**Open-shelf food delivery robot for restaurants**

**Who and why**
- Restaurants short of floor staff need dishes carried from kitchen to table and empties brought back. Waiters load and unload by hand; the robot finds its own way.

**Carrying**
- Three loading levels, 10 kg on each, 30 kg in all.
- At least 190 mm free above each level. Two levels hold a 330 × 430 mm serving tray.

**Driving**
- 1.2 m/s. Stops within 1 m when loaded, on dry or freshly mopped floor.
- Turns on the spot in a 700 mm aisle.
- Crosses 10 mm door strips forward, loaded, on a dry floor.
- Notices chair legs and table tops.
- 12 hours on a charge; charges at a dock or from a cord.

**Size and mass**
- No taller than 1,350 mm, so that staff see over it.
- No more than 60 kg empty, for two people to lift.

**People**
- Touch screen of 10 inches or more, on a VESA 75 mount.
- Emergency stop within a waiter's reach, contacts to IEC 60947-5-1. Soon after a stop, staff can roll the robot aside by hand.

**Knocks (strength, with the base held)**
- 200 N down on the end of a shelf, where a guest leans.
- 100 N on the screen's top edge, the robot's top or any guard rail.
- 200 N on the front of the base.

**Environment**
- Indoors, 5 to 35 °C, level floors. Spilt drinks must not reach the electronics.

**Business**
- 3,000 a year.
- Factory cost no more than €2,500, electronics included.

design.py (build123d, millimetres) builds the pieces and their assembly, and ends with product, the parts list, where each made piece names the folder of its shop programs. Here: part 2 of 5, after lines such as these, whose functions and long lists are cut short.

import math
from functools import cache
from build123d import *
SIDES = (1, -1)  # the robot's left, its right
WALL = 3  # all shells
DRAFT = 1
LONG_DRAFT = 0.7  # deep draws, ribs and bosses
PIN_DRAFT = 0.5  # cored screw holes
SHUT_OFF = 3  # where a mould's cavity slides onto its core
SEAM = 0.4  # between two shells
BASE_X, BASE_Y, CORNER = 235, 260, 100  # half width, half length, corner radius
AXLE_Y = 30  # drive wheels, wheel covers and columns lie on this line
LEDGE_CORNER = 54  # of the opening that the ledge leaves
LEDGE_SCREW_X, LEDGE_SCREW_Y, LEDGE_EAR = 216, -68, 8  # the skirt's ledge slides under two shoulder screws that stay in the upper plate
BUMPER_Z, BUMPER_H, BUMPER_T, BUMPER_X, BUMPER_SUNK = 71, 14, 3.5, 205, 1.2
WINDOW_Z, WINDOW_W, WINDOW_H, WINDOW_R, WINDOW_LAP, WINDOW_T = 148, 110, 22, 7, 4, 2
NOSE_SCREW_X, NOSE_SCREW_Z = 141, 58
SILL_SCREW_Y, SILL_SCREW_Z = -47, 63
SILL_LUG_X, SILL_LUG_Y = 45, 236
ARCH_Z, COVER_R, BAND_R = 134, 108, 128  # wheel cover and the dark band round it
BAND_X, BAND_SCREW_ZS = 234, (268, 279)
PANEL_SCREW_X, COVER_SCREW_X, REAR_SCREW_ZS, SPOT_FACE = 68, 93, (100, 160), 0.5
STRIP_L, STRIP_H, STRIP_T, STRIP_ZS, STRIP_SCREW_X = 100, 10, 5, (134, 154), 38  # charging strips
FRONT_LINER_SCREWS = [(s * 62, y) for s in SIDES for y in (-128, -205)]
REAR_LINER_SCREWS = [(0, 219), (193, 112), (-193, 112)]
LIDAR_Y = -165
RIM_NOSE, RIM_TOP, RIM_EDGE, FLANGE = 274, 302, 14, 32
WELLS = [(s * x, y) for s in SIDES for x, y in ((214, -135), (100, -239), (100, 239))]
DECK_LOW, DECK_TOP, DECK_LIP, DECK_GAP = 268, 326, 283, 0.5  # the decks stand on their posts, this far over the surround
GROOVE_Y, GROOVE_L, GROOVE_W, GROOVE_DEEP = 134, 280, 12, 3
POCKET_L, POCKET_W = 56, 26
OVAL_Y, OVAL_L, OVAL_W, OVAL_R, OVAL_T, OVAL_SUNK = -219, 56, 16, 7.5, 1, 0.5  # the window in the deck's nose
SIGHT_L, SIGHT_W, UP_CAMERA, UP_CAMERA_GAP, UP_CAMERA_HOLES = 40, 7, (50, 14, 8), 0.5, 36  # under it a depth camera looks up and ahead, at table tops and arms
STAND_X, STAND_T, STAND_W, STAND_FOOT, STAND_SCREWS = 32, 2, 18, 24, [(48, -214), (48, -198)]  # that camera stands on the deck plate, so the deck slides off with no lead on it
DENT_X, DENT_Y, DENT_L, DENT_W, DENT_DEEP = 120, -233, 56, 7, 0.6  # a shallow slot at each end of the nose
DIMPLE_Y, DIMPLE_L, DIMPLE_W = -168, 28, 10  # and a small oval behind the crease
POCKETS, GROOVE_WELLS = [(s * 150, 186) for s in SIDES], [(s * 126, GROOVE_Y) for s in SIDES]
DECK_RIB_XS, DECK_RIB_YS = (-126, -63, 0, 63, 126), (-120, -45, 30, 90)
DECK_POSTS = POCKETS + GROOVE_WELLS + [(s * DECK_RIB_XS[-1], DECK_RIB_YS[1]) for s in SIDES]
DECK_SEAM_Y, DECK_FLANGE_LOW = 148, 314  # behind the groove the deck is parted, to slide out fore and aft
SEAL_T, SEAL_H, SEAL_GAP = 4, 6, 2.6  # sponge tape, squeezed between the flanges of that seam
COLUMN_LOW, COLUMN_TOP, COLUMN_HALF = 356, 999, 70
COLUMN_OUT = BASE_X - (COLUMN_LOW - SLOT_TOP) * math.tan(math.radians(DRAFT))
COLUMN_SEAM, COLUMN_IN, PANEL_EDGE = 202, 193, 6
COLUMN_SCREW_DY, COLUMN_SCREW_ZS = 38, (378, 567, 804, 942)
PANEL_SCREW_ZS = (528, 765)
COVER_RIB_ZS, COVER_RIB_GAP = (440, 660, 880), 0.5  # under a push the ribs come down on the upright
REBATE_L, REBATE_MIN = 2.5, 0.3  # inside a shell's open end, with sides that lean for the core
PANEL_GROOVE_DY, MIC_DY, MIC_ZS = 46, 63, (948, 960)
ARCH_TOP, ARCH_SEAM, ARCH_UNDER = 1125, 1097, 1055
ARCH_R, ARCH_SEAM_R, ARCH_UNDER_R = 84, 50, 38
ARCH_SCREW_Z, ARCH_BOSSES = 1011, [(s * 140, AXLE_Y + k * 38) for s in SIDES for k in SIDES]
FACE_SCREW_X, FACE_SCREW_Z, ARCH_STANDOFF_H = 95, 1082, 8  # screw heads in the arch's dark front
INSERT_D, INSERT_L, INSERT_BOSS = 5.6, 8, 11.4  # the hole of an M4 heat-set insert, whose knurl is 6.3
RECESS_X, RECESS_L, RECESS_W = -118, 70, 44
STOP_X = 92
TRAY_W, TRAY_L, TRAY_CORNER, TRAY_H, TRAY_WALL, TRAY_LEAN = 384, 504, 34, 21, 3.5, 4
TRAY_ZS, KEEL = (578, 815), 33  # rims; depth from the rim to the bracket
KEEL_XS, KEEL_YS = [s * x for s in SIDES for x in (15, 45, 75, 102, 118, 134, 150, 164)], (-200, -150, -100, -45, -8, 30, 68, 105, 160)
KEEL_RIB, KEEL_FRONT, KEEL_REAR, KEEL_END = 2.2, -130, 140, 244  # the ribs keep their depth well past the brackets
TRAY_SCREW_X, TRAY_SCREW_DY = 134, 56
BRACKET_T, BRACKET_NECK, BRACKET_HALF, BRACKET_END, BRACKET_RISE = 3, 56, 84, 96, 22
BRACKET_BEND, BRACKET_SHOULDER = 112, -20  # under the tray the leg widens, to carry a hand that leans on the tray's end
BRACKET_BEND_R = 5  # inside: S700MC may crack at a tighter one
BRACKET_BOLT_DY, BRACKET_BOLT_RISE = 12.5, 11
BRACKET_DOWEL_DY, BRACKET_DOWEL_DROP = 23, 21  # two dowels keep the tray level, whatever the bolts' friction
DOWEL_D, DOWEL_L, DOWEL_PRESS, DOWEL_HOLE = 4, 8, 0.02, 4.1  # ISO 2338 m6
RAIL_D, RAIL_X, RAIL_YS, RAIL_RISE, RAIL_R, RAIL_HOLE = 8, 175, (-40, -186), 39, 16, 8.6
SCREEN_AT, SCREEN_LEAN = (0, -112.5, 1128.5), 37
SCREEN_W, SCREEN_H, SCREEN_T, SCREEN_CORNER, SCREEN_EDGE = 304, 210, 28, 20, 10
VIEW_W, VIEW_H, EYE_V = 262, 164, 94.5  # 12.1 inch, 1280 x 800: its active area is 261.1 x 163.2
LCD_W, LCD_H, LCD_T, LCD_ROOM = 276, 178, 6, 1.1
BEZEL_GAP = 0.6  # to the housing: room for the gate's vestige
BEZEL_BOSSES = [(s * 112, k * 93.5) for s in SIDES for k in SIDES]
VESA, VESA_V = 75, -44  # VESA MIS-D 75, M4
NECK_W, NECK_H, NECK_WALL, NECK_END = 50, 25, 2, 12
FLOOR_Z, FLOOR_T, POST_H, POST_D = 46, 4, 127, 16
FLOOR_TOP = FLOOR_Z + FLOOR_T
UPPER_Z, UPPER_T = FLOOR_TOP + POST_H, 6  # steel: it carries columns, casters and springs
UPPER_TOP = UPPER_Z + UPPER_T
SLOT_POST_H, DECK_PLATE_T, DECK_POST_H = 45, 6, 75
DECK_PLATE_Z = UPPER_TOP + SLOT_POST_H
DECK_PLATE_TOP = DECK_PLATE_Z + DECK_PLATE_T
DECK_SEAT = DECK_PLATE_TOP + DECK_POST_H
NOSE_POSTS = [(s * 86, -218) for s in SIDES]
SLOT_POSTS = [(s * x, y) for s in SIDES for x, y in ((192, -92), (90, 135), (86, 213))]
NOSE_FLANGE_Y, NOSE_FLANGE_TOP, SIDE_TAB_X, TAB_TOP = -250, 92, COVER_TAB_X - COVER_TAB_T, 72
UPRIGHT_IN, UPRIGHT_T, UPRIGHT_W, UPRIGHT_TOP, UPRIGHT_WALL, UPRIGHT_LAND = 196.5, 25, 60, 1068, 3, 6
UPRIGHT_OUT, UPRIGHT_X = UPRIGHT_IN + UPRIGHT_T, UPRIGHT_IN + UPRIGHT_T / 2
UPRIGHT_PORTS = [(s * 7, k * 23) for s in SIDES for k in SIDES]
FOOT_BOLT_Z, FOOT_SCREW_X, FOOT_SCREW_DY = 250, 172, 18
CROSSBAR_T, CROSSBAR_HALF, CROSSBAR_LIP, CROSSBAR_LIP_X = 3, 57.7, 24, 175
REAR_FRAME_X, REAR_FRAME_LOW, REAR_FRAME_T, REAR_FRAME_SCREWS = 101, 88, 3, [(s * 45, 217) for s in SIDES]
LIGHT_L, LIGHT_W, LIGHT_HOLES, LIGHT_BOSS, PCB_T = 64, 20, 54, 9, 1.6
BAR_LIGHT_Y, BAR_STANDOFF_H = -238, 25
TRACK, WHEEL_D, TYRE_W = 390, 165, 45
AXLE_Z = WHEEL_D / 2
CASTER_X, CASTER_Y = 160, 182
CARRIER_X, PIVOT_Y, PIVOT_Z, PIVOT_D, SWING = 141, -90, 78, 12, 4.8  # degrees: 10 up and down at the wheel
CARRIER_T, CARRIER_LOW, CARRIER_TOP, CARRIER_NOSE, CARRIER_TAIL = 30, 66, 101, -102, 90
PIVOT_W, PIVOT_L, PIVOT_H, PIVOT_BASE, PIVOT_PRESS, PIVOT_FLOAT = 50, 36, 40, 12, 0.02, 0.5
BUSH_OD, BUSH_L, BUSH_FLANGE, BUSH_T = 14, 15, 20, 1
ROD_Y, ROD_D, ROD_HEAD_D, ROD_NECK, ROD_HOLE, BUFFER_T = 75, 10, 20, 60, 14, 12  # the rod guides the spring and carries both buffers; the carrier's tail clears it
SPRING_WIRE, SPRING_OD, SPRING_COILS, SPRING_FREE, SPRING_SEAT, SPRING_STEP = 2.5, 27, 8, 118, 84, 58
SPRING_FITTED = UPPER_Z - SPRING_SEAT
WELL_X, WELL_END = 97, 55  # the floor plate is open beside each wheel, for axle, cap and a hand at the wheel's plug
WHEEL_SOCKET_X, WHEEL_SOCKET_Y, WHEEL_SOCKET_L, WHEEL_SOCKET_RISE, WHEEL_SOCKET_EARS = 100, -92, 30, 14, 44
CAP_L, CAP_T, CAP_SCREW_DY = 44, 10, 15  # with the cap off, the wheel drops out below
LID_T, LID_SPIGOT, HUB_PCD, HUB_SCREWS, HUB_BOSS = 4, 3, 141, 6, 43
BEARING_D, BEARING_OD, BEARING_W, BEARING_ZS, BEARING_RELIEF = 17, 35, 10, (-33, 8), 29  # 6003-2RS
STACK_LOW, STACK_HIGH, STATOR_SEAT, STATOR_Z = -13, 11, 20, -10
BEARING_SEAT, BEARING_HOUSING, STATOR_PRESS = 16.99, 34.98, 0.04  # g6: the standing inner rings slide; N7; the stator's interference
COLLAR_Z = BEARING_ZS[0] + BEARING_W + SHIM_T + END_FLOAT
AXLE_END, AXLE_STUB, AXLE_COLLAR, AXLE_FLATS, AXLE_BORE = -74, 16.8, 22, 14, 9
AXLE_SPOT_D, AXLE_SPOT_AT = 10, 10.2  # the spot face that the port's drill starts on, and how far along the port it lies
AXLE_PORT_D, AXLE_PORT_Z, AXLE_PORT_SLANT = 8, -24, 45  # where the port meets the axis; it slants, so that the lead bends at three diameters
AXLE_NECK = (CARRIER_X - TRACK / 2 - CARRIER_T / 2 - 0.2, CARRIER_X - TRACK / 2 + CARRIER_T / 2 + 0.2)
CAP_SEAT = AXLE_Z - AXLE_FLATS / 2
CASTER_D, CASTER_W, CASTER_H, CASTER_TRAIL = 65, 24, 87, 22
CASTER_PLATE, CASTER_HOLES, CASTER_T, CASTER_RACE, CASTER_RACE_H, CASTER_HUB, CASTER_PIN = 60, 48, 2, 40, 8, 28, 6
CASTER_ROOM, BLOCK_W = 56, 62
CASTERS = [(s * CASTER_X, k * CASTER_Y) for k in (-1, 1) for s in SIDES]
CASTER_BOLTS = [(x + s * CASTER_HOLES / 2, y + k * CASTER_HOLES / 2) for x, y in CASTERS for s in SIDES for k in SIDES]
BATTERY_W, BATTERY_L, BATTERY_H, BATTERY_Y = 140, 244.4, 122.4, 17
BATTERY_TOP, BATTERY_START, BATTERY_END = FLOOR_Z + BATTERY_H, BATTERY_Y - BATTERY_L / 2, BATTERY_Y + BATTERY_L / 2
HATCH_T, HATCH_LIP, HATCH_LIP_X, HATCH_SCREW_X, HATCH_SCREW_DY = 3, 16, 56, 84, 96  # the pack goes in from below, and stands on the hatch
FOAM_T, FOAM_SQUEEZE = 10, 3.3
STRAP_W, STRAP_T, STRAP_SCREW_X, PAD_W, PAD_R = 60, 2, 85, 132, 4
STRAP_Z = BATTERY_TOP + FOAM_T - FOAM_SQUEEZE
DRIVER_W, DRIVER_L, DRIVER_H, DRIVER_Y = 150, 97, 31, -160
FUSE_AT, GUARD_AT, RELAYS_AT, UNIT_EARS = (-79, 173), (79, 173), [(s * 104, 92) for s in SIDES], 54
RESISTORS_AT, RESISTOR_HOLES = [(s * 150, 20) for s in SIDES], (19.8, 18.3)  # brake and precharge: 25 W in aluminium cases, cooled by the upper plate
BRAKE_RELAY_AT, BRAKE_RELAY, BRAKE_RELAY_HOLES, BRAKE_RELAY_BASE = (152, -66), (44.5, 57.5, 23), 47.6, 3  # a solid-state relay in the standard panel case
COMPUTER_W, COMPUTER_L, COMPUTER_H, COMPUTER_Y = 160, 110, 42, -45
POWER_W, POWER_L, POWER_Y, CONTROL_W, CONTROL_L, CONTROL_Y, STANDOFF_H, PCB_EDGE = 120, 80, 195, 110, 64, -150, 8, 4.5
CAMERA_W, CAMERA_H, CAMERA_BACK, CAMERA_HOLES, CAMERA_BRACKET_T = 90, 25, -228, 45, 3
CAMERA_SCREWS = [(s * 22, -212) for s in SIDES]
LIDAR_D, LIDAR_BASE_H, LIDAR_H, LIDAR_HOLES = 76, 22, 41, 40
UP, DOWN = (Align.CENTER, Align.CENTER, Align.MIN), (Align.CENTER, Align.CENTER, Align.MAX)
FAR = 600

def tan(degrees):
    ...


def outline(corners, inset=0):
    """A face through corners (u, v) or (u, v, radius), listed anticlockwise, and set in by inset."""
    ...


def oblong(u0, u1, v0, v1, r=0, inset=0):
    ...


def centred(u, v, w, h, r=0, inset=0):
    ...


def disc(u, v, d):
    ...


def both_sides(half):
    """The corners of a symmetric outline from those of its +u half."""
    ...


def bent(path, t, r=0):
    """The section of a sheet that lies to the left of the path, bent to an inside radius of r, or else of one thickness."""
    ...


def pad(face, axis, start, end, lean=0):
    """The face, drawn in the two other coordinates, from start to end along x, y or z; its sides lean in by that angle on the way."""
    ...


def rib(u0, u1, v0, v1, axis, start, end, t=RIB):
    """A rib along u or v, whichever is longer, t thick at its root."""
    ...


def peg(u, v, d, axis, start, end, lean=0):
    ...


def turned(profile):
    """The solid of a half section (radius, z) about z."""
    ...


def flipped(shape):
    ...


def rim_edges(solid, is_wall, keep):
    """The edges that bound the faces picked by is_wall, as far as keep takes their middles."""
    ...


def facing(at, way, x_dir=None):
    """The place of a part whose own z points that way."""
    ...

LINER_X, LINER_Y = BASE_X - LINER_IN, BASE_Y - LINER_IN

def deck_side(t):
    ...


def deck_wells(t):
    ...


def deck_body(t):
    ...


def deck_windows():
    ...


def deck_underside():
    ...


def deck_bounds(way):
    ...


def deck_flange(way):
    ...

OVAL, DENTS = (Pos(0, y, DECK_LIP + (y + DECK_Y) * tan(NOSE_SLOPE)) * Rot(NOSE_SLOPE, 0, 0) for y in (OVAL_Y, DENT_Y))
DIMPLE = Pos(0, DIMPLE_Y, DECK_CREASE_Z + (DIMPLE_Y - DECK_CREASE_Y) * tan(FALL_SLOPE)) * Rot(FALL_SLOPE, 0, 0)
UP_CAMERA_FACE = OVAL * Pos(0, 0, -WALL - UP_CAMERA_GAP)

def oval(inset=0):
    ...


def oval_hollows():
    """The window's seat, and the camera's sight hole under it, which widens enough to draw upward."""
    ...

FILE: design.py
def deck_dents():
    slots = [DENTS * pad(centred(s * DENT_X, 0, DENT_L, DENT_W, 3), "z", -DENT_DEEP, 1, -45) for s in SIDES]
    return [*slots, DIMPLE * pad(centred(0, 0, DIMPLE_L, DIMPLE_W, 4.5), "z", -DENT_DEEP, 1, -45)]


def make_deck_window():
    with BuildPart() as window:
        extrude(oval(), OVAL_T)
    return window.part


def deck_shell(way):
    with BuildPart() as shell:
        add(deck_body(0))
        add([deck_body(WALL), deck_underside(), *deck_windows()], mode=Mode.SUBTRACT)
        add(deck_bounds(way), mode=Mode.INTERSECT)
    return shell.part


def make_deck():
    with BuildPart() as ribs:
        add([rib(x, x, -225, GROOVE_Y, "z", DECK_TOP, DECK_SEAT) for x in DECK_RIB_XS])
        add([rib(-half, half, y, y, "z", DECK_TOP, DECK_SEAT) for y, half in zip((*DECK_RIB_YS, GROOVE_Y), (190, 170, 170, 150, DECK_RIB_XS[-1]))])
        add(pad(deck_side(WALL / 2), "x", -FAR, FAR), mode=Mode.INTERSECT)
        add([pad(centred(0, GROOVE_Y, GROOVE_L + 2, GROOVE_W + 2), "z", DECK_TOP, DECK_TOP - GROOVE_DEEP - 1), *deck_wells(WALL / 2)], mode=Mode.SUBTRACT)
    with BuildPart() as deck:
        add([deck_shell(-1), ribs.part, deck_flange(-1)])
        add(oval_hollows() + deck_dents(), mode=Mode.SUBTRACT)
        with Locations(*[(x, y, DECK_SEAT) for x, y in GROOVE_WELLS]):
            Cylinder(3.3, WALL, align=UP, mode=Mode.SUBTRACT)
    return deck.part


def make_rear_deck():
    half, y = POCKETS[0][0] - POCKET_L / 2 - 0.5, POCKETS[0][1]
    with BuildPart() as deck:
        add([deck_shell(1), deck_flange(1)])
        add([rib(x, x, DECK_SEAM_Y + SEAL_GAP, 241, "z", DECK_TOP - 1, DECK_SEAT) for x in DECK_RIB_XS[1:-1]])
        add(rib(-half, half, y, y, "z", DECK_TOP - 1, DECK_SEAT))
        with Locations(*[(x, y, DECK_SEAT) for x, y in POCKETS]):
            Cylinder(3.3, WALL, align=UP, mode=Mode.SUBTRACT)
    return deck.part


# ---------------------------------------------------------------- Columns and arch
# Drawn about the column's middle, so that one piece serves both sides.

BOSS_MEET = UPRIGHT_OUT - 2.5  # where the panel's wells meet the cover's bosses
ARCH_POST_H = 40
ARCH_SEAT = UPRIGHT_TOP + CROSSBAR_T + ARCH_POST_H
COLUMN_SCREWS = [(s * COLUMN_SCREW_DY, z) for z in COLUMN_SCREW_ZS for s in SIDES]


def column_face(t, half):
    past = 8 if t else -SEAM
    return oblong(t - half, half - t, COLUMN_LOW - past, COLUMN_TOP + past)


@cache
def column_cover_body(t):
    with BuildPart() as body:
        add(pad(column_face(t, COLUMN_HALF + 0.2), "x", COLUMN_SEAM - (2 if t else 0), COLUMN_OUT - t, LONG_DRAFT))
        fillet(body.edges().group_by(Axis.X)[-1].filter_by(Axis.Z), RIM_EDGE - t)
    return body.part


def column_rebates():
    roof = COLUMN_OUT - WALL + REBATE_MIN
    half = COLUMN_HALF - WALL + REBATE_MIN + (roof - RIM_EDGE + WALL - COLUMN_SEAM) * tan(SHUT_OFF)
    with BuildPart() as rebates:
        for low, high in ((COLUMN_LOW - 60, COLUMN_LOW + SEAM + REBATE_L), (COLUMN_TOP - SEAM - REBATE_L, COLUMN_TOP + 60)):
            add(pad(oblong(-half, half, low, high), "x", COLUMN_SEAM, roof, SHUT_OFF))
        fillet(rebates.edges().group_by(Axis.X)[-1].filter_by(Axis.Z), RIM_EDGE - WALL)
    return rebates.solids()


def make_column_cover():
    inner = COLUMN_OUT - WALL
    with BuildPart() as cover:
        add(column_cover_body(0))
        add([column_cover_body(WALL), *column_rebates()], mode=Mode.SUBTRACT)
        for z in COVER_RIB_ZS:
            add(rib(-56, 56, z, z, "x", inner + 1, UPRIGHT_OUT + COVER_RIB_GAP))
        for y, z in COLUMN_SCREWS:
            add(peg(y, z, 7.2, "x", inner + 1, BOSS_MEET, LONG_DRAFT))
            add(peg(y, z, 2.8, "x", BOSS_MEET, inner + 0.5, PIN_DRAFT), mode=Mode.SUBTRACT)
        for z in MIC_ZS:
            add(peg(MIC_DY, z, 3, "x", inner - 8, COLUMN_OUT + 1), mode=Mode.SUBTRACT)
    return cover.part


@cache
def inner_panel_body(t):
    with BuildPart() as body:
        add(pad(column_face(t, COLUMN_HALF - 1), "x", COLUMN_SEAM + (2 if t else -SEAM), COLUMN_IN + t, DRAFT))
        fillet(body.edges().group_by(Axis.X)[0].filter_by(Axis.Z), PANEL_EDGE - t)
        if not t:  # both ends lean, for the mould's shut-off
            add(pad(column_face(t, FAR), "x", COLUMN_SEAM - SEAM, COLUMN_IN - 1, SHUT_OFF), mode=Mode.INTERSECT)
    return body.part


def panel_hollows():
    """The screw wells and the two grooves of its face."""
    wells = [peg(y, z, 8.2, "x", COLUMN_IN - 1, BOSS_MEET - WALL, DRAFT) for y, z in COLUMN_SCREWS]
    return wells + [pad(centred(s * PANEL_GROOVE_DY, 700, 2.6, 800), "x", COLUMN_IN - 0.1, COLUMN_IN + 0.8, 20) for s in SIDES]


def bracket_leg(inset=0):
    """The outline of a tray bracket's upright leg; z = 0 is the tray's rim."""
    wide, narrow = BRACKET_BEND / 2, BRACKET_NECK / 2
    return outline(both_sides([(wide, -KEEL - BRACKET_T), (wide, BRACKET_SHOULDER, 3), (narrow, BRACKET_SHOULDER, 5), (narrow, BRACKET_RISE, 3)]), inset)


def make_inner_panel():
    with BuildPart() as panel:
        add(inner_panel_body(0))
        add(inner_panel_body(WALL), mode=Mode.SUBTRACT)
        for y, z in COLUMN_SCREWS:  # the wells run on to the cover's bosses
            add(peg(y, z, 12.2, "x", COLUMN_IN + 1, BOSS_MEET, DRAFT))
            add(peg(y, z, 3.9, "x", COLUMN_IN, BOSS_MEET), mode=Mode.SUBTRACT)
        for z in PANEL_SCREW_ZS:
            add(peg(0, z, 14, "x", COLUMN_IN + 1, UPRIGHT_IN))
            add(peg(0, z, 4.5, "x", COLUMN_IN, UPRIGHT_IN), mode=Mode.SUBTRACT)
        with BuildSketch(Plane.YZ.offset(COLUMN_IN)):  # windows for the tray brackets
            for z in TRAY_ZS:
                add(Pos(0, z) * bracket_leg(-1))
        extrude(amount=WALL, mode=Mode.SUBTRACT)
        add(panel_hollows(), mode=Mode.SUBTRACT)
    return panel.part


def arch_front(half, top, r, low, inset=0, lean=LONG_DRAFT):
    """An upturned U that is 2 x half wide at the column's top seam."""
    x = lambda z: half - (z - COLUMN_TOP) * tan(lean)
    return outline(both_sides([(x(low), low), (x(top), top, r)]), inset)


@cache
def arch_shell_body(t):
    low = COLUMN_TOP - (10 if t else 0)
    half = lambda z: COLUMN_HALF - t - (z - COLUMN_TOP) * tan(LONG_DRAFT)
    with BuildPart() as body:
        add(pad(arch_front(COLUMN_OUT, ARCH_TOP, ARCH_R, low, t), "y", -100, 100))
        add(pad(outline(both_sides([(half(900), 900), (half(1200), 1200)])), "x", -FAR, FAR), mode=Mode.INTERSECT)
        fillet(rim_edges(body.part, lambda f: abs(f.normal_at().Y) > 0.9, lambda p: p.Z > COLUMN_TOP + 1), RIM_EDGE - t)
    return body.part


def arch_opening(inset=0):
    """The seam between shell and liner. Its legs lean, as both moulds shut along them"""
    return pad(arch_front(COLUMN_SEAM + 0.6, ARCH_SEAM, ARCH_SEAM_R, COLUMN_TOP - 20, inset, SHUT_OFF), "y", -FAR, FAR)


def arch_recess():
    return pad(centred(RECESS_X, 0, RECESS_L, RECESS_W, 12), "z", ARCH_TOP + 0.1, ARCH_TOP - 1, 20)


def make_arch_shell():
    with BuildPart() as shell:
        add(arch_shell_body(0))
        add([arch_shell_body(WALL), arch_opening()], mode=Mode.SUBTRACT)
        for x, y in ARCH_BOSSES:  # bosses for brass inserts
            add(peg(x, y - AXLE_Y, INSERT_BOSS, "z", ARCH_TOP - 2, ARCH_SEAT, LONG_DRAFT))
            add(peg(x, y - AXLE_Y, INSERT_D, "z", ARCH_SEAT, ARCH_SEAT + INSERT_L + 0.5), mode=Mode.SUBTRACT)
            add(peg(x, y - AXLE_Y, INSERT_D - 0.4, "z", ARCH_SEAT, ARCH_TOP - WALL, PIN_DRAFT), mode=Mode.SUBTRACT)
        add(arch_recess(), mode=Mode.SUBTRACT)
        add(peg(STOP_X, 0, 22.3, "z", ARCH_TOP - WALL, ARCH_TOP), mode=Mode.SUBTRACT)  # 22 mm control, IEC 60947-5-1
        add(peg(0, ARCH_SCREW_Z, 4.5, "x", -FAR, FAR), mode=Mode.SUBTRACT)
    return shell.part


@cache
def arch_liner_body(t):
    """What lies above the arch's dark underside, which looks down: it widens upward."""
    low = COLUMN_TOP - (10 if t else 0)
    half = lambda z: COLUMN_HALF - 2.2 - t + (z - COLUMN_TOP) * tan(LONG_DRAFT)
    with BuildPart() as body:
        add(pad(outline(both_sides([(half(low), low), (half(1140), 1140)])), "x", -260, 260))
        add(pad(arch_front(COLUMN_IN, ARCH_UNDER, ARCH_UNDER_R, low - 10, -t), "y", -100, 100), mode=Mode.SUBTRACT)
        fillet(rim_edges(body.part, lambda f: abs(f.normal_at().Y) > 0.9, lambda p: low + 1 < p.Z < 1100 and abs(p.X) < 220), PANEL_EDGE - t)
        for x, y in ARCH_BOSSES:
            add(peg(x, y - AXLE_Y, 8.8 + 1.4 * t, "z", ARCH_UNDER - 1, UPRIGHT_TOP - WALL + t, DRAFT), mode=Mode.SUBTRACT)
    return body.part


def neck_notch():
    """Round the neck, and wider in front, where a driver reaches the screen's upper screws"""
    wide, narrow = VESA / 2 + 9.5, NECK_W / 2 + 2
    return pad(outline(both_sides([(wide, -100), (wide, -47, 4), (narrow, -47, 3), (narrow, NECK_END - AXLE_Y + 5, 3)])), "z", ARCH_UNDER - 1, ARCH_SEAM + 1, SHUT_OFF)


LINER_FACE = COLUMN_HALF - 2.2 + (FACE_SCREW_Z - COLUMN_TOP) * tan(LONG_DRAFT)


def face_screw_holes():
    return [peg(s * FACE_SCREW_X, FACE_SCREW_Z, 4.5, "y", WALL + 1 - LINER_FACE, -LINER_FACE - 50) for s in SIDES]


def make_arch_liner():
    with BuildPart() as liner:
        add(arch_liner_body(0))
        add([arch_liner_body(WALL), neck_notch(), *face_screw_holes()], mode=Mode.SUBTRACT)
        add(arch_opening(SEAM), mode=Mode.INTERSECT)
        with Locations(*[(x, y - AXLE_Y, UPRIGHT_TOP) for x, y in ARCH_BOSSES]):
            Cylinder(2.25, WALL, align=DOWN, mode=Mode.SUBTRACT)
    return liner.part


# ---------------------------------------------------------------- Trays and screen

TRAY_SCREWS = [(s * TRAY_SCREW_X, AXLE_Y + k * TRAY_SCREW_DY) for s in SIDES for k in SIDES]
SCREEN = Pos(*SCREEN_AT) * Rot(90 - SCREEN_LEAN, 0, 0)
VESA_HOLES = [(s * VESA / 2, VESA_V + k * VESA / 2) for s in SIDES for k in SIDES]
TABLET_V, TABLET_W, TABLET_H = 40, 130, 70  # the Android board
TABLET_HOLES = [(s * (TABLET_W / 2 - 4), TABLET_V + k * (TABLET_H / 2 - 4)) for s in SIDES for k in SIDES]
TABLET_Z, NECK_HOLE_V = 11 - SCREEN_T, -68


@cache
def tray_body(t):
    """z = 0 is the rim."""
    with BuildPart() as body:
        add(pad(centred(0, 0, TRAY_W, TRAY_L, TRAY_CORNER, t - (tan(TRAY_LEAN) if t else 0)), "z", 1 if t else 0, t - TRAY_H, TRAY_LEAN))
        fillet(body.edges().group_by(Axis.Z)[0], 6 - t)
    return body.part


def make_tray():
    root = 1 - TRAY_H
    with BuildPart() as ribs:  # a keel between the brackets, whose ribs run out toward both ends
        add([rib(x, x, -KEEL_END, KEEL_END, "z", root, -KEEL, KEEL_RIB) for x in KEEL_XS])
        add([rib(min(KEEL_XS), max(KEEL_XS), y, y, "z", root, -KEEL, KEEL_RIB) for y in KEEL_YS])
        side = outline([(KEEL_FRONT, -KEEL), (KEEL_REAR, -KEEL), (KEEL_END - 2, -TRAY_H), (0, 0), (2 - KEEL_END, -TRAY_H)])
        add(pad(side, "x", -FAR, FAR), mode=Mode.INTERSECT)
    with BuildPart() as tray:
        add(tray_body(0))
        add(ribs.part)
        add(tray_body(TRAY_WALL), mode=Mode.SUBTRACT)
        fillet(tray.faces().sort_by(Axis.Z)[-1].inner_wires()[0].edges(), 1.5)
        for x, y in TRAY_SCREWS:
            add(peg(x, y, 9, "z", root, -KEEL, LONG_DRAFT))
            add(peg(x, y, 3.4, "z", -KEEL, -TRAY_H, PIN_DRAFT), mode=Mode.SUBTRACT)
        with Locations(*[(RAIL_X, y, -TRAY_H) for y in RAIL_YS]):
            Cylinder(RAIL_HOLE / 2, TRAY_WALL, align=UP, mode=Mode.SUBTRACT)
    return tray.part


@cache
def screen_body(t):
    """z = 0 is the glass, y is up the screen."""
    with BuildPart() as body:
        add(pad(centred(0, 0, SCREEN_W, SCREEN_H, SCREEN_CORNER, t), "z", 0, t - SCREEN_T, DRAFT))
        fillet(body.edges().group_by(Axis.Z)[0], SCREEN_EDGE - t)
        for x, y in BEZEL_BOSSES:
            add(peg(x, y, 7.6 + 1.3 * t, "z", -SCREEN_T - 1, -14 - WALL + t, DRAFT), mode=Mode.SUBTRACT)
    return body.part


def make_screen_housing():
    floor = WALL - SCREEN_T
    with BuildPart() as housing:
        add(screen_body(0))
        fillet(housing.edges().group_by(Axis.Z)[-1], 1.2)
        add(screen_body(WALL), mode=Mode.SUBTRACT)
        for x, y in VESA_HOLES:  # bosses for brass inserts
            add(peg(x, y, INSERT_BOSS, "z", floor - 1, floor + 6, LONG_DRAFT))
            add(peg(x, y, INSERT_D, "z", -SCREEN_T, floor + 6), mode=Mode.SUBTRACT)
        for x, y in TABLET_HOLES:
            add(peg(x, y, 6, "z", floor - 1, TABLET_Z, LONG_DRAFT))
            add(peg(x, y, 2.3, "z", TABLET_Z, floor - 0.5), mode=Mode.SUBTRACT)
        for s in SIDES:  # ribs behind the display
            add(rib(s * 95, s * 95, -78, 78, "z", floor - 1, -WALL - LCD_T - LCD_ROOM))
        add([peg(x, y, 3.3, "z", -SCREEN_T, -14) for x, y in BEZEL_BOSSES], mode=Mode.SUBTRACT)
        add(pad(centred(0, NECK_HOLE_V, 30, 16, 7), "z", -SCREEN_T, floor), mode=Mode.SUBTRACT)  # for the socket
    return housing.part


def make_screen_bezel():
    with BuildPart() as bezel:
        add(pad(centred(0, 0, SCREEN_W, SCREEN_H, SCREEN_CORNER, WALL + BEZEL_GAP), "z", 0, -WALL))
        for x, y in BEZEL_BOSSES:
            add(peg(x, y, 6.4, "z", 1 - WALL, -14, LONG_DRAFT))
            add(peg(x, y, 2.3, "z", -14, -WALL, PIN_DRAFT), mode=Mode.SUBTRACT)
        with BuildSketch():
            RectangleRounded(VIEW_W + 2 * LCD_ROOM, VIEW_H + 2 * LCD_ROOM, 1 + LCD_ROOM)
            with Locations((0, EYE_V)):
                Circle(3.2)
        extrude(amount=-WALL, mode=Mode.SUBTRACT)
    return bezel.part



def grid(u, v, du, dv):
    return [(u + s * du / 2, v + k * dv / 2) for s in SIDES for k in SIDES]


RODS = [(s * CARRIER_X, ROD_Y) for s in SIDES]
PIVOT_TAPS, PIVOT_REAMS = [(s * 9, s * 10) for s in SIDES], [(-s * 11, s * 13) for s in SIDES]  # in the pivot block's base
PIVOT_SCREWS, PIVOT_DOWELS = ([(s * CARRIER_X + x, PIVOT_Y + y) for s in SIDES for x, y in places] for places in (PIVOT_TAPS, PIVOT_REAMS))
DRIVER_SCREWS = grid(0, DRIVER_Y, DRIVER_W - 10, DRIVER_L - 30)
EAR_SCREWS = [(x, y + k * UNIT_EARS / 2) for x, y in (FUSE_AT, GUARD_AT, *RELAYS_AT) for k in SIDES] + grid(0, WHEEL_SOCKET_Y, 2 * WHEEL_SOCKET_X, WHEEL_SOCKET_EARS)
RESISTOR_SCREWS = [(x + s * RESISTOR_HOLES[0] / 2, y + s * RESISTOR_HOLES[1] / 2) for x, y in RESISTORS_AT for s in SIDES]
BRAKE_RELAY_SCREWS = [(BRAKE_RELAY_AT[0], BRAKE_RELAY_AT[1] + k * BRAKE_RELAY_HOLES / 2) for k in SIDES]
HATCH_SCREWS = grid(0, BATTERY_Y, 2 * HATCH_SCREW_X, 2 * HATCH_SCREW_DY)
LEDGE_SCREWS = [(s * LEDGE_SCREW_X, LEDGE_SCREW_Y) for s in SIDES]
STRAP_SCREWS = grid(0, BATTERY_Y, 2 * STRAP_SCREW_X, STRAP_W - 24)
SILL_LUGS = [(s * SILL_LUG_X, SILL_LUG_Y) for s in SIDES]
POWER_HOLES = grid(0, POWER_Y, POWER_W - 2 * PCB_EDGE, POWER_L - 2 * PCB_EDGE)
CONTROL_HOLES = grid(0, CONTROL_Y, CONTROL_W - 2 * PCB_EDGE, CONTROL_L - 2 * PCB_EDGE)
BAR_HOLES = [(s * LIGHT_HOLES / 2, BAR_LIGHT_Y) for s in SIDES]
COMPUTER_SCREWS = grid(0, COMPUTER_Y, COMPUTER_W - 10, COMPUTER_L - 30)
LIDAR_SCREWS = grid(0, LIDAR_Y, LIDAR_HOLES, LIDAR_HOLES)
UPRIGHT_SCREWS = [(s * UPRIGHT_X + x, AXLE_Y + y) for s in SIDES for x, y in UPRIGHT_PORTS]
FOOT_SCREWS = grid(0, AXLE_Y, 2 * FOOT_SCREW_X, 2 * FOOT_SCREW_DY)
CABLE_WAY_Y, POD_WAY, WAY_D = 62, (111, -140), 18
LEAD_WAYS = [(0, LIDAR_Y), *[(s * POD_WAY[0], POD_WAY[1]) for s in SIDES]]  # for the leads of lidar and corner lights

# Tapped holes in the plates, by thread
FLOOR_TAPS = {3: POWER_HOLES, 4: DRIVER_SCREWS + EAR_SCREWS + STRAP_SCREWS + HATCH_SCREWS + SILL_LUGS}
UPPER_TAPS = {3: RESISTOR_SCREWS, 4: FRONT_LINER_SCREWS + REAR_LINER_SCREWS + REAR_FRAME_SCREWS + CAMERA_SCREWS + LEDGE_SCREWS + BRAKE_RELAY_SCREWS}
DECK_PLATE_TAPS = {3: CONTROL_HOLES + BAR_HOLES, 4: WELLS + COMPUTER_SCREWS + FOOT_SCREWS + STAND_SCREWS}
UPPER_SUNK = NOSE_POSTS + RODS + CASTER_BOLTS
SINK_D = 13.5  # for ISO 10642 M6


def pierce(holes, z0, z1):
    return [peg(x, y, d, "z", z0, z1) for d, places in holes.items() for x, y in places]

def make_floor_plate():
    bend, wheel_x, wheel_half = 2 * FLOOR_T, CARRIER_X + CARRIER_T / 2, WHEEL_D / 2 + 1
    nose, side, tab = NOSE_FLANGE_Y + bend, SIDE_TAB_X - bend, (-100, AXLE_Y - wheel_half - 5)
    plan = both_sides([(NOSE_SCREW_X + 8, nose), (NOSE_SCREW_X + 8, -CASTER_Y), (side - 14, -CASTER_Y), (side - 14, tab[0], 4), (side, tab[0]), (side, tab[1]),
                       (WELL_X, tab[1], 8), (WELL_X, WELL_END, 8), (wheel_x, WELL_END, 4), (wheel_x, CASTER_Y), (CASTER_X - CASTER_ROOM - 4, CASTER_Y), (CASTER_X - CASTER_ROOM - 4, BASE_Y - 14, 8)])
    with BuildPart() as plate:
        with BuildSketch(Plane.XY.offset(FLOOR_Z)):
            add(outline(plan))
            with Locations(*CASTERS):
                Circle(CASTER_ROOM, mode=Mode.SUBTRACT)
            for s in SIDES:
                add(centred(s * (CASTER_X + 40), -CASTER_Y, 80, 2 * CASTER_ROOM - 30), mode=Mode.SUBTRACT)
            x = BATTERY_W / 2 + 3  # the pack passes here, with its sockets
            add(outline(both_sides([(x, BATTERY_START - 5, 2), (x, BATTERY_END + 2, 2), (HATCH_LIP_X + 3, BATTERY_END + 2, 2), (HATCH_LIP_X + 3, BATTERY_END + 12, 2)])), mode=Mode.SUBTRACT)
        extrude(amount=FLOOR_T)
        add(pad(bent([(NOSE_FLANGE_Y, NOSE_FLANGE_TOP), (NOSE_FLANGE_Y, FLOOR_Z), (nose + 1, FLOOR_Z)], FLOOR_T), "x", -NOSE_SCREW_X - 8, NOSE_SCREW_X + 8))
        add(pad(oblong(-10, 10, BUMPER_Z - 6, NOSE_FLANGE_TOP + 10, 5), "y", NOSE_FLANGE_Y, nose), mode=Mode.SUBTRACT)  # for the bumper's lead
        for turn in (lambda s: s, flipped):
            add(turn(pad(bent([(side - 1, FLOOR_Z), (SIDE_TAB_X, FLOOR_Z), (SIDE_TAB_X, TAB_TOP)], FLOOR_T), "y", *tab)))
            add(turn(pad(oblong(tab[1] - 5, SILL_SCREW_Y + 8, SILL_SCREW_Z - 7, TAB_TOP), "x", SIDE_TAB_X - FLOOR_T, SIDE_TAB_X)))
        add(pierce({6.6: NOSE_POSTS + SLOT_POSTS + RODS + PIVOT_SCREWS, DOWEL_HOLE: PIVOT_DOWELS, **FLOOR_TAPS}, FLOOR_Z, FLOOR_TOP), mode=Mode.SUBTRACT)
        add([peg(s * NOSE_SCREW_X, NOSE_SCREW_Z, 4, "y", NOSE_FLANGE_Y, nose) for s in SIDES], mode=Mode.SUBTRACT)
        add(peg(SILL_SCREW_Y, SILL_SCREW_Z, 4, "x", -FAR, FAR), mode=Mode.SUBTRACT)
    return plate.part


def harness_way(inset=0):
    """The upper plate's window over the battery, where the harness rises."""
    return oblong(-118, 118, -72, 108, 20, inset)


def make_upper_plate():
    x, y, ear = LINER_X - 3, LINER_Y - 1, UPRIGHT_W / 2 + 3
    plan = both_sides([(x, -y, LEDGE_CORNER - 4), (x, LEDGE_SCREW_Y - LEDGE_EAR, 3), (UPRIGHT_OUT + 6, LEDGE_SCREW_Y - LEDGE_EAR, 5), (UPRIGHT_OUT + 6, AXLE_Y + ear, 5),
                       (x, AXLE_Y + ear, 3), (x, y, LEDGE_CORNER - 4)])
    with BuildPart() as plate:
        with BuildSketch(Plane.XY.offset(UPPER_Z)):
            add(outline(plan))
            add(harness_way(), mode=Mode.SUBTRACT)
            with Locations(*LEAD_WAYS):
                Circle(WAY_D / 2, mode=Mode.SUBTRACT)
        extrude(amount=UPPER_T)
        add(pierce({6.6: SLOT_POSTS, 3.4: LIDAR_SCREWS, **UPPER_TAPS}, UPPER_Z, UPPER_TOP), mode=Mode.SUBTRACT)
        with Locations(*[(x, y, UPPER_TOP) for x, y in UPPER_SUNK], *[Location((x, y, UPPER_Z), (180, 0, 0)) for x, y in UPRIGHT_SCREWS]):
            CounterSinkHole(3.3, SINK_D / 2, UPPER_T, 90)
    return plate.part


def cable_way(inset=0):
    """The deck plate's only opening: no seam or screw of the deck lies over it, and a collar keeps out what may run along the plate."""
    return centred(0, CABLE_WAY_Y, 250, 56, 20, inset)


def make_deck_plate():
    x, y, notch, arch = BASE_X - 5, BASE_Y - 5, UPRIGHT_W / 2 + 1, BAND_R - 30
    plan = both_sides([(x, -y, CORNER - 5), (x, AXLE_Y - arch, 3), (UPRIGHT_OUT - 2, AXLE_Y - arch, 2), (UPRIGHT_OUT - 2, AXLE_Y - notch, 3), (UPRIGHT_IN - 0.5, AXLE_Y - notch, 1),
                       (UPRIGHT_IN - 0.5, AXLE_Y + notch, 1), (UPRIGHT_OUT - 2, AXLE_Y + notch, 3), (UPRIGHT_OUT - 2, AXLE_Y + arch, 2), (x, AXLE_Y + arch, 3), (x, y, CORNER - 5)])
    with BuildPart() as plate:
        with BuildSketch(Plane.XY.offset(DECK_PLATE_Z)):
            add(outline(plan))
            add(cable_way(), mode=Mode.SUBTRACT)
        extrude(amount=DECK_PLATE_T)
        add(pierce({6.6: SLOT_POSTS + DECK_POSTS, **DECK_PLATE_TAPS}, DECK_PLATE_Z, DECK_PLATE_TOP), mode=Mode.SUBTRACT)
    return plate.part


TAP_DEPTH, TAP_DRILL_DEPTH = 17, 21  # the M6 holes in posts and rods
LEAD_IN = 0.5


def end_holes(length):
    hole = [(0, 0), (3.4, 0), (3, 0.4), (3, TAP_DEPTH), (2.5, TAP_DEPTH), (2.5, TAP_DRILL_DEPTH - 1.5), (0, TAP_DRILL_DEPTH)]
    return [turned(hole), turned([(r, length - z) for r, z in hole])]


def make_post():
    with BuildPart() as post:
        Cylinder(POST_D / 2, POST_H, align=UP)
        chamfer(post.edges().filter_by(GeomType.CIRCLE), LEAD_IN)
        add(end_holes(POST_H), mode=Mode.SUBTRACT)
    return post.part


PORT_D, PORT_SLIT, PORT_TAP = 5, 2.4, 16  # screw ports of the extrusions, tapped M6


def upright_section():
    with BuildSketch() as section:
        RectangleRounded(UPRIGHT_T, UPRIGHT_W, 1.5)
        RectangleRounded(UPRIGHT_T - 2 * UPRIGHT_LAND, 11, 1, mode=Mode.SUBTRACT)  # between the lands that take the M4 threads
        for s in SIDES:  # the bolts pass close between two webs
            add([centred(0, s * BRACKET_BOLT_DY, UPRIGHT_T - 2 * UPRIGHT_WALL, 10, 1), centred(0, s * (UPRIGHT_W / 2 - UPRIGHT_WALL - 6), 3.4, 12, 1.6)], mode=Mode.SUBTRACT)
        for x, y in UPRIGHT_PORTS:
            add([disc(x, y, PORT_D), centred(x, y - math.copysign(3.5, y), PORT_SLIT, 7)], mode=Mode.SUBTRACT)
    return section.face()


UPRIGHT_BOLTS = [(s * BRACKET_BOLT_DY, z) for z in (FOOT_BOLT_Z, *[z + BRACKET_BOLT_RISE for z in TRAY_ZS]) for s in SIDES]
UPRIGHT_DOWELS = [(s * BRACKET_DOWEL_DY, z - BRACKET_DOWEL_DROP) for z in TRAY_ZS for s in SIDES]
UPRIGHT_INNER_TAPS = [(0, z) for z in PANEL_SCREW_ZS]
UPRIGHT_OUTER_TAPS = [(0, z) for z in (ARCH_SCREW_Z, *BAND_SCREW_ZS)]


def make_upright():
    half = UPRIGHT_T / 2
    with BuildPart() as upright:
        extrude(Pos(0, 0, UPPER_TOP) * upright_section(), UPRIGHT_TOP - UPPER_TOP)
        add(pierce({6: UPRIGHT_PORTS}, UPPER_TOP, UPPER_TOP + PORT_TAP) + pierce({6: UPRIGHT_PORTS}, UPRIGHT_TOP - PORT_TAP, UPRIGHT_TOP), mode=Mode.SUBTRACT)
        add([peg(y, z, 5.5, "x", -half, half) for y, z in UPRIGHT_BOLTS], mode=Mode.SUBTRACT)
        add([peg(y, z, DOWEL_D - DOWEL_PRESS, "x", -half, min(UPRIGHT_PORTS)[0]) for y, z in UPRIGHT_DOWELS], mode=Mode.SUBTRACT)
        add([peg(y, z, 4, "x", -half, 0) for y, z in UPRIGHT_INNER_TAPS] + [peg(y, z, 4, "x", 0, half) for y, z in UPRIGHT_OUTER_TAPS], mode=Mode.SUBTRACT)
    return upright.part


BLOCK_H, BLOCK_PORTS = UPPER_Z - CASTER_H, grid(0, 0, CASTER_HOLES, CASTER_HOLES)


def block_section():
    with BuildSketch() as section:
        RectangleRounded(BLOCK_W, BLOCK_W, (BLOCK_W - CASTER_HOLES) / 2)
        with BuildSketch(mode=Mode.SUBTRACT) as void:
            Rectangle(BLOCK_W - 6, BLOCK_W - 6)
            with Locations(*BLOCK_PORTS):
                Circle(6, mode=Mode.SUBTRACT)
            fillet(void.faces().sort_by(SortBy.AREA)[-1].vertices(), 2)
        for x, y in BLOCK_PORTS:
            add([disc(x, y, PORT_D), Pos(x, y) * Rot(0, 0, math.degrees(math.atan2(y, x))) * centred(-4, 0, 8, PORT_SLIT)], mode=Mode.SUBTRACT)
    return section.face()


def make_caster_block():
    with BuildPart() as block:
        extrude(block_section(), BLOCK_H)
        add(pierce({6: BLOCK_PORTS}, 0, PORT_TAP) + pierce({6: BLOCK_PORTS}, BLOCK_H - PORT_TAP, BLOCK_H), mode=Mode.SUBTRACT)
    return block.part


def make_column_foot():
    top, half = FOOT_BOLT_Z + 12, UPRIGHT_W / 2
    with BuildPart() as foot:
        add(pad(bent([(FOOT_SCREW_X - 12, DECK_PLATE_TOP), (UPRIGHT_IN, DECK_PLATE_TOP), (UPRIGHT_IN, top)], BRACKET_T), "y", -half, half))
        add([peg(s * BRACKET_BOLT_DY, FOOT_BOLT_Z, 5.5, "x", FOOT_SCREW_X, UPRIGHT_IN) for s in SIDES], mode=Mode.SUBTRACT)
        add(pierce({4.5: [(FOOT_SCREW_X, s * FOOT_SCREW_DY) for s in SIDES]}, DECK_PLATE_TOP, top), mode=Mode.SUBTRACT)
    return foot.part


def make_tray_bracket():
    """z = 0 is the tray's rim."""
    low, half, root = -KEEL - BRACKET_T, BRACKET_BEND / 2, UPRIGHT_IN - BRACKET_T - BRACKET_BEND_R - 0.5
    front = [(BRACKET_END, -BRACKET_HALF, 12), (root - 20, -BRACKET_HALF, 12), (root - 6, -half, 8), (root + 0.4, -half)]
    plan = front + [(x, -y, *r) for x, y, *r in reversed(front)]
    with BuildPart() as bracket:
        add(pad(bent([(root, low), (UPRIGHT_IN, low), (UPRIGHT_IN, BRACKET_RISE)], BRACKET_T, BRACKET_BEND_R), "y", -half, half))
        add(pad(bracket_leg(), "x", root, UPRIGHT_IN), mode=Mode.INTERSECT)
        add(pad(outline(plan), "z", low, -KEEL))
        add([peg(s * BRACKET_BOLT_DY, BRACKET_BOLT_RISE, 5.5, "x", root, UPRIGHT_IN) for s in SIDES], mode=Mode.SUBTRACT)
        add([peg(s * BRACKET_DOWEL_DY, -BRACKET_DOWEL_DROP, DOWEL_HOLE, "x", root, UPRIGHT_IN) for s in SIDES], mode=Mode.SUBTRACT)
        add(pierce({4.5: [(TRAY_SCREW_X, s * TRAY_SCREW_DY) for s in SIDES]}, low, -KEEL), mode=Mode.SUBTRACT)
        add(pad(centred(TRAY_SCREW_X - 8, 0, 36, 70, 12), "z", low, -KEEL), mode=Mode.SUBTRACT)
    return bracket.part


RAIL_LOW, RAIL_THREAD = -TRAY_H - 10, 24


def make_rail():
    """z = 0 is the tray's rim."""
    with BuildPart() as rail:
        with BuildLine(Plane.YZ) as path:
            FilletPolyline((RAIL_YS[0], RAIL_LOW), (RAIL_YS[0], RAIL_RISE), (RAIL_YS[1], RAIL_RISE), (RAIL_YS[1], RAIL_LOW), radius=RAIL_R)
        with BuildSketch(Plane((0, RAIL_YS[0], RAIL_LOW))):
            Circle(RAIL_D / 2)
        sweep(path=path.wire())
    return rail.part


NECK_WAY_Y = -3


def make_crossbar():
    top, front, rear, end, bend = UPRIGHT_TOP + CROSSBAR_LIP, AXLE_Y - CROSSBAR_HALF, AXLE_Y + CROSSBAR_HALF, UPRIGHT_OUT + 0.5, 2 * CROSSBAR_T
    with BuildPart() as bar:
        add(pad(bent([(front, top), (front, UPRIGHT_TOP), (rear, UPRIGHT_TOP), (rear, top)], CROSSBAR_T), "x", -CROSSBAR_LIP_X, CROSSBAR_LIP_X))
        add(pad(centred(0, AXLE_Y, 2 * end, UPRIGHT_W + 4, 3), "z", UPRIGHT_TOP, UPRIGHT_TOP + CROSSBAR_T))
        add(pierce({6.6: UPRIGHT_SCREWS, 4.5: ARCH_BOSSES}, UPRIGHT_TOP, UPRIGHT_TOP + CROSSBAR_T), mode=Mode.SUBTRACT)
        add([peg(s * FACE_SCREW_X, FACE_SCREW_Z, 4, "y", front, front + CROSSBAR_T) for s in SIDES], mode=Mode.SUBTRACT)
        add(pad(centred(0, NECK_WAY_Y, 26, 24, 8), "z", UPRIGHT_TOP, UPRIGHT_TOP + CROSSBAR_T), mode=Mode.SUBTRACT)
    return bar.part


NECK_Z, NECK_PLATE = UPRIGHT_TOP - NECK_H / 2, SCREEN * Pos(0, 0, -SCREEN_T - BRACKET_T)
NECK_START = NECK_PLATE.position.Y + (NECK_Z - NECK_PLATE.position.Z) * tan(SCREEN_LEAN)  # where its axis meets the plate


def make_neck():
    with BuildPart() as neck:
        add(pad(centred(0, NECK_Z, NECK_W, NECK_H, 2 * NECK_WALL), "y", NECK_START - NECK_H, NECK_END))
        add(pad(centred(0, NECK_Z, NECK_W, NECK_H, 2 * NECK_WALL, NECK_WALL), "y", NECK_START - NECK_H, NECK_END), mode=Mode.SUBTRACT)
        split(bisect_by=Plane(NECK_PLATE), keep=Keep.BOTTOM)
        add(peg(0, NECK_WAY_Y, WAY_D, "z", NECK_Z, UPRIGHT_TOP), mode=Mode.SUBTRACT)
    return neck.part


def make_neck_plate():
    with BuildPart() as plate:
        with BuildSketch():
            add(centred(0, VESA_V, VESA + 20, VESA + 20, 10))
            add(centred(0, NECK_HOLE_V, 30, 16, 7), mode=Mode.SUBTRACT)
            with Locations(*VESA_HOLES):
                Circle(2.25, mode=Mode.SUBTRACT)
        extrude(amount=BRACKET_T)
    return plate.part


REAR_TAPS = [(s * x, z) for s in SIDES for x in (PANEL_SCREW_X, COVER_SCREW_X) for z in REAR_SCREW_ZS]


def make_rear_frame():
    knee = BASE_Y - 26
    with BuildPart() as frame:
        add(pad(bent([(BASE_Y, REAR_FRAME_LOW), (BASE_Y, UPPER_Z), (knee, UPPER_Z)], REAR_FRAME_T), "x", -REAR_FRAME_X, REAR_FRAME_X))
        add(pad(oblong(-58, 58, REAR_FRAME_SCREWS[0][1] - 10, knee + 10, 5), "z", UPPER_Z - REAR_FRAME_T, UPPER_Z))
        add(pad(oblong(-60, 60, REAR_FRAME_LOW - 10, STRIP_ZS[1] + 7, 6), "y", BASE_Y - 5, BASE_Y), mode=Mode.SUBTRACT)
        add([peg(x, z, 3, "y", BASE_Y - 5, BASE_Y) for x, z in REAR_TAPS] + pierce({4.5: REAR_FRAME_SCREWS}, UPPER_Z - 5, UPPER_Z), mode=Mode.SUBTRACT)
    return frame.part


def make_camera_bracket():
    with BuildPart() as bracket:
        add(pad(bent([(CAMERA_SCREWS[0][1] + 9, UPPER_Z), (CAMERA_BACK, UPPER_Z), (CAMERA_BACK, WINDOW_Z - 10)], CAMERA_BRACKET_T), "x", -32, 32))
        add([peg(s * CAMERA_HOLES / 2, WINDOW_Z, 3.4, "y", CAMERA_BACK, CAMERA_BACK + 5) for s in SIDES] + pierce({4.5: CAMERA_SCREWS}, UPPER_Z - 5, UPPER_Z), mode=Mode.SUBTRACT)
    return bracket.part


def make_camera_stand():
    """An upright web, with a foot bent one way and a slanted shelf the other."""
    shelf, run = -UP_CAMERA[2] - STAND_T, 3 * STAND_T
    front, rear, knee = STAND_SCREWS[0][1] - 8, STAND_SCREWS[1][1] + 8, DECK_PLATE_TOP + run
    shoulders = [(UP_CAMERA_FACE * Pos(0, s * STAND_W / 2, shelf - run)).position for s in SIDES]
    with BuildPart() as stand:
        add(pad(outline([(front, knee), (rear, knee), *[(p.Y, p.Z) for p in shoulders]]), "x", STAND_X, STAND_X + STAND_T))
        add(pad(bent([(STAND_X, knee), (STAND_X, DECK_PLATE_TOP), (STAND_X + STAND_FOOT, DECK_PLATE_TOP)], STAND_T), "y", front, rear))
        add(UP_CAMERA_FACE * pad(bent([(-UP_CAMERA[0] / 2, shelf), (STAND_X, shelf), (STAND_X, shelf - run)], STAND_T), "y", -STAND_W / 2, STAND_W / 2))
        add([UP_CAMERA_FACE * peg(s * UP_CAMERA_HOLES / 2, 0, 3.4, "z", shelf, 0) for s in SIDES] + pierce({4.5: STAND_SCREWS}, DECK_PLATE_TOP, knee), mode=Mode.SUBTRACT)
    return stand.part


def make_battery_strap():
    x, top, foot = BATTERY_W / 2 + 1, STRAP_Z, STRAP_SCREW_X + 9
    with BuildPart() as strap:
        add(pad(bent([(-foot, FLOOR_TOP), (-x, FLOOR_TOP), (-x, top), (x, top), (x, FLOOR_TOP), (foot, FLOOR_TOP)], STRAP_T), "y", BATTERY_Y - STRAP_W / 2, BATTERY_Y + STRAP_W / 2))
        add(pierce({4.5: STRAP_SCREWS}, FLOOR_TOP, FLOOR_TOP + STRAP_T), mode=Mode.SUBTRACT)
    return strap.part


def make_battery_hatch():
    low, front, rear = FLOOR_Z - HATCH_T, BATTERY_START - 1 - HATCH_T, BATTERY_END + 1 + HATCH_T
    with BuildPart() as hatch:
        add(pad(bent([(front, FLOOR_Z + HATCH_LIP), (front, low), (rear, low), (rear, FLOOR_Z + HATCH_LIP)], HATCH_T), "x", -HATCH_LIP_X, HATCH_LIP_X))
        add(pad(centred(0, BATTERY_Y, 2 * HATCH_SCREW_X + 16, 2 * HATCH_SCREW_DY + 16, 8), "z", low, FLOOR_Z))
        add([pad(centred(s * (HATCH_SCREW_X + 8), BATTERY_Y, 32, 2 * HATCH_SCREW_DY - 20, 6), "z", low, FLOOR_Z) for s in SIDES], mode=Mode.SUBTRACT)
        add(pierce({4.5: HATCH_SCREWS}, low, FLOOR_Z), mode=Mode.SUBTRACT)
    return hatch.part


def make_battery_pad():
    with BuildPart() as foam:
        with BuildSketch():
            RectangleRounded(PAD_W, STRAP_W, PAD_R)
        extrude(amount=FOAM_T)
    return foam.part


def make_charging_strip():
    with BuildPart() as strip:
        with BuildSketch():
            SlotOverall(STRIP_L, STRIP_H)
            with GridLocations(2 * STRIP_SCREW_X, 0, 2, 1):
                Circle(2, mode=Mode.SUBTRACT)
        extrude(amount=STRIP_T)
    return strip.part


PCB_CORNER, PCB_HOLE = 2, 3.2


def make_board(w, l, holes):
    with BuildPart() as board:
        with BuildSketch():
            RectangleRounded(w, l, PCB_CORNER)
            with Locations(*holes):
                Circle(PCB_HOLE / 2, mode=Mode.SUBTRACT)
        extrude(amount=PCB_T)
    return board.part


# Where the plugs stand on the boards
POWER_PLUGS = {"battery": (-41, -32), "link": (-5, -33), "stop": (21, -32), "relays": (39, -33), "resistors": (54, -21), "computer": (-40, 31), "screen": (-26, 31)}
CONTROL_PLUGS = {"link": (-31, -25), "driver": (-10, -25), "battery": (4, -25), "skirt": (16.5, -25), "left light": (27, -25), "right light": (36.5, -25), "bar light": (24, 26),
                 "debug": (0, 26), "host": (CONTROL_W / 2, 4)}
USB_Z = 5.6  # the middle of the USB-B socket's mouth, over the board
LIGHT_PLUG = (-14, 4)


def make_power_board():
    return make_board(POWER_W, POWER_L, [(x, y - POWER_Y) for x, y in POWER_HOLES])


def make_control_board():
    return make_board(CONTROL_W, CONTROL_L, [(x, y - CONTROL_Y) for x, y in CONTROL_HOLES])


def make_light_board():
    return make_board(LIGHT_L, LIGHT_W, [(s * LIGHT_HOLES / 2, 0) for s in SIDES])


# ---------------------------------------------------------------- Wheel drive and suspension

def rod_profile():
    r, head = ROD_D / 2, ROD_HEAD_D / 2
    return [(r - 0.5, 0), (r, 0.5), (r, ROD_NECK), (head - 0.5, ROD_NECK), (head, ROD_NECK + 0.5), (head, POST_H - 1), (head - 1, POST_H)]


def make_guide_rod():
    with BuildPart() as rod:
        add(turned([(0, 0), *rod_profile(), (0, POST_H)]))
        add(end_holes(POST_H), mode=Mode.SUBTRACT)
    return rod.part


def make_ring(outer, inner, height, edge=0):
    with BuildPart() as ring:
        Cylinder(outer / 2, height, align=UP)
        Cylinder(inner / 2, height, align=UP, mode=Mode.SUBTRACT)
        if edge:
            chamfer(ring.edges().filter_by(GeomType.CIRCLE), edge)
    return ring.part


def make_spring():
    return make_ring(SPRING_OD, SPRING_OD - 2 * SPRING_WIRE, SPRING_FITTED)


CAP_GAP, CAP_TAP, CAP_DRILL = 0.4, 14, 19  # the cap stands clear of the carrier, so that its screws (6 N m) press it on the axle's flat
CAP_ROOM, AXLE_ROOM = CAP_L + 1, AXLE_STUB + 0.2


CARRIER_STEP = CAP_SEAT + CAP_GAP


def make_carrier():
    half = CARRIER_T / 2
    side = [(CARRIER_NOSE, CARRIER_LOW), (AXLE_Y - CAP_ROOM / 2, CARRIER_LOW), (AXLE_Y - CAP_ROOM / 2, CARRIER_STEP), (CARRIER_TAIL, CARRIER_STEP),
            (CARRIER_TAIL, SPRING_SEAT), (SPRING_STEP, SPRING_SEAT), (SPRING_STEP, CARRIER_TOP), (CARRIER_NOSE, CARRIER_TOP)]
    with BuildPart() as carrier:
        add(pad(outline(side), "x", -half, half))
        with Locations((0, AXLE_Y, AXLE_Z + AXLE_FLATS / 2)):
            Box(CARRIER_T, AXLE_ROOM, 50, align=DOWN, mode=Mode.SUBTRACT)
        with Locations(*[facing((s * half, PIVOT_Y, PIVOT_Z), (s, 0, 0)) for s in SIDES]):
            CounterSinkHole(BUSH_OD / 2, BUSH_OD / 2 + LEAD_IN, half, 90)
        add(peg(0, ROD_Y, ROD_HOLE, "z", CARRIER_STEP, SPRING_SEAT), mode=Mode.SUBTRACT)
        with Locations(*[(0, AXLE_Y + s * CAP_SCREW_DY, CARRIER_STEP) for s in SIDES]):
            add(turned([(0, 0), (3.4, 0), (3, 0.4), (3, CAP_TAP), (2.5, CAP_TAP), (2.5, CAP_DRILL - 1.5), (0, CAP_DRILL)]), mode=Mode.SUBTRACT)
    return carrier.part


def pivot_section():
    half, gap = PIVOT_W / 2, (CARRIER_T + PIVOT_FLOAT) / 2 + BUSH_T
    return outline(both_sides([(half, 0, 1), (half, PIVOT_H, 2), (gap, PIVOT_H, 2), (gap, PIVOT_BASE, 1.5)]))


def make_pivot_block():
    """z runs ahead along the extrusion, y is up."""
    with BuildPart() as block:
        extrude(pivot_section(), PIVOT_L / 2, both=True)
        with Locations(facing((PIVOT_W / 2, PIVOT_Z - FLOOR_TOP, 0), (1, 0, 0))):
            CounterSinkHole((PIVOT_D - PIVOT_PRESS) / 2, PIVOT_D / 2 + LEAD_IN, PIVOT_W, 90)
        add([peg(x, -y, d, "y", 0, PIVOT_BASE) for d, places in ((6, PIVOT_TAPS), (DOWEL_D - DOWEL_PRESS, PIVOT_REAMS)) for x, y in places], mode=Mode.SUBTRACT)
    return block.part


def make_axle_cap():
    with BuildPart() as cap:
        with BuildSketch():
            RectangleRounded(CARRIER_T - 1, CAP_L, 3)
            with GridLocations(0, 2 * CAP_SCREW_DY, 1, 2):
                Circle(3.3, mode=Mode.SUBTRACT)
        extrude(amount=CAP_T)
    return cap.part


def axle_profile(stock=0):
    """Its half section; with stock, before the seats are ground."""
    stub, seat, collar, stator = AXLE_STUB / 2, BEARING_SEAT / 2 + stock, AXLE_COLLAR / 2, (STATOR_SEAT + STATOR_PRESS) / 2 + stock
    (a, b), w = BEARING_ZS, BEARING_W
    return [(stub - 0.5, AXLE_END), (stub, AXLE_END + 0.5), (stub, a - 1.5), (seat, a - 1 + 5 * stock), (seat, COLLAR_Z), (collar, COLLAR_Z), (collar, STATOR_Z), (stator, STATOR_Z),
            (stator, b - 0.5 - stock), (stator - 0.5 - stock, b), (seat, b), (seat, b + w - 0.5 - stock), (seat - 0.5 - stock, b + w)]


AXLE_BORE_END, AXLE_PORT = AXLE_PORT_Z + 7, Location((0, 0, AXLE_PORT_Z), (-AXLE_PORT_SLANT, 0, 0))


def make_axle():
    with BuildPart() as axle:
        add(turned([(AXLE_BORE / 2, AXLE_END), *axle_profile(), (0, BEARING_ZS[1] + BEARING_W), (0, AXLE_BORE_END), (AXLE_BORE / 2, AXLE_BORE_END - 0.3 * AXLE_BORE)]))
        for s in SIDES:  # flats, which carry the motor's torque
            add(pad(centred(0, s * (AXLE_FLATS / 2 + 5), 30, 10), "z", *AXLE_NECK), mode=Mode.SUBTRACT)
        with Locations(AXLE_PORT):  # the lead passes from the stator into the bore
            Cylinder(AXLE_PORT_D / 2, AXLE_COLLAR, align=UP, mode=Mode.SUBTRACT)
            with Locations((0, 0, AXLE_SPOT_AT)):
                Cylinder(AXLE_SPOT_D / 2, AXLE_COLLAR, align=UP, mode=Mode.SUBTRACT)
    return axle.part


def make_port_grommet():
    """A thin sleeve that lines the port, trimmed to the axle's wall."""
    with BuildPart() as sleeve:
        with Locations(AXLE_PORT):
            Cylinder(AXLE_PORT_D / 2 + 0.03, AXLE_COLLAR, align=UP)
            Cylinder(AXLE_PORT_D / 2 - 0.4, AXLE_COLLAR, align=UP, mode=Mode.SUBTRACT)
        add(turned([(AXLE_BORE / 2, AXLE_END), *axle_profile(), (AXLE_BORE / 2, BEARING_ZS[1] + BEARING_W)]), mode=Mode.INTERSECT)
    return sleeve.part


HUB_BOLTS = [(HUB_PCD / 2 * math.cos(a), HUB_PCD / 2 * math.sin(a)) for a in (2 * math.pi * k / HUB_SCREWS for k in range(HUB_SCREWS))]
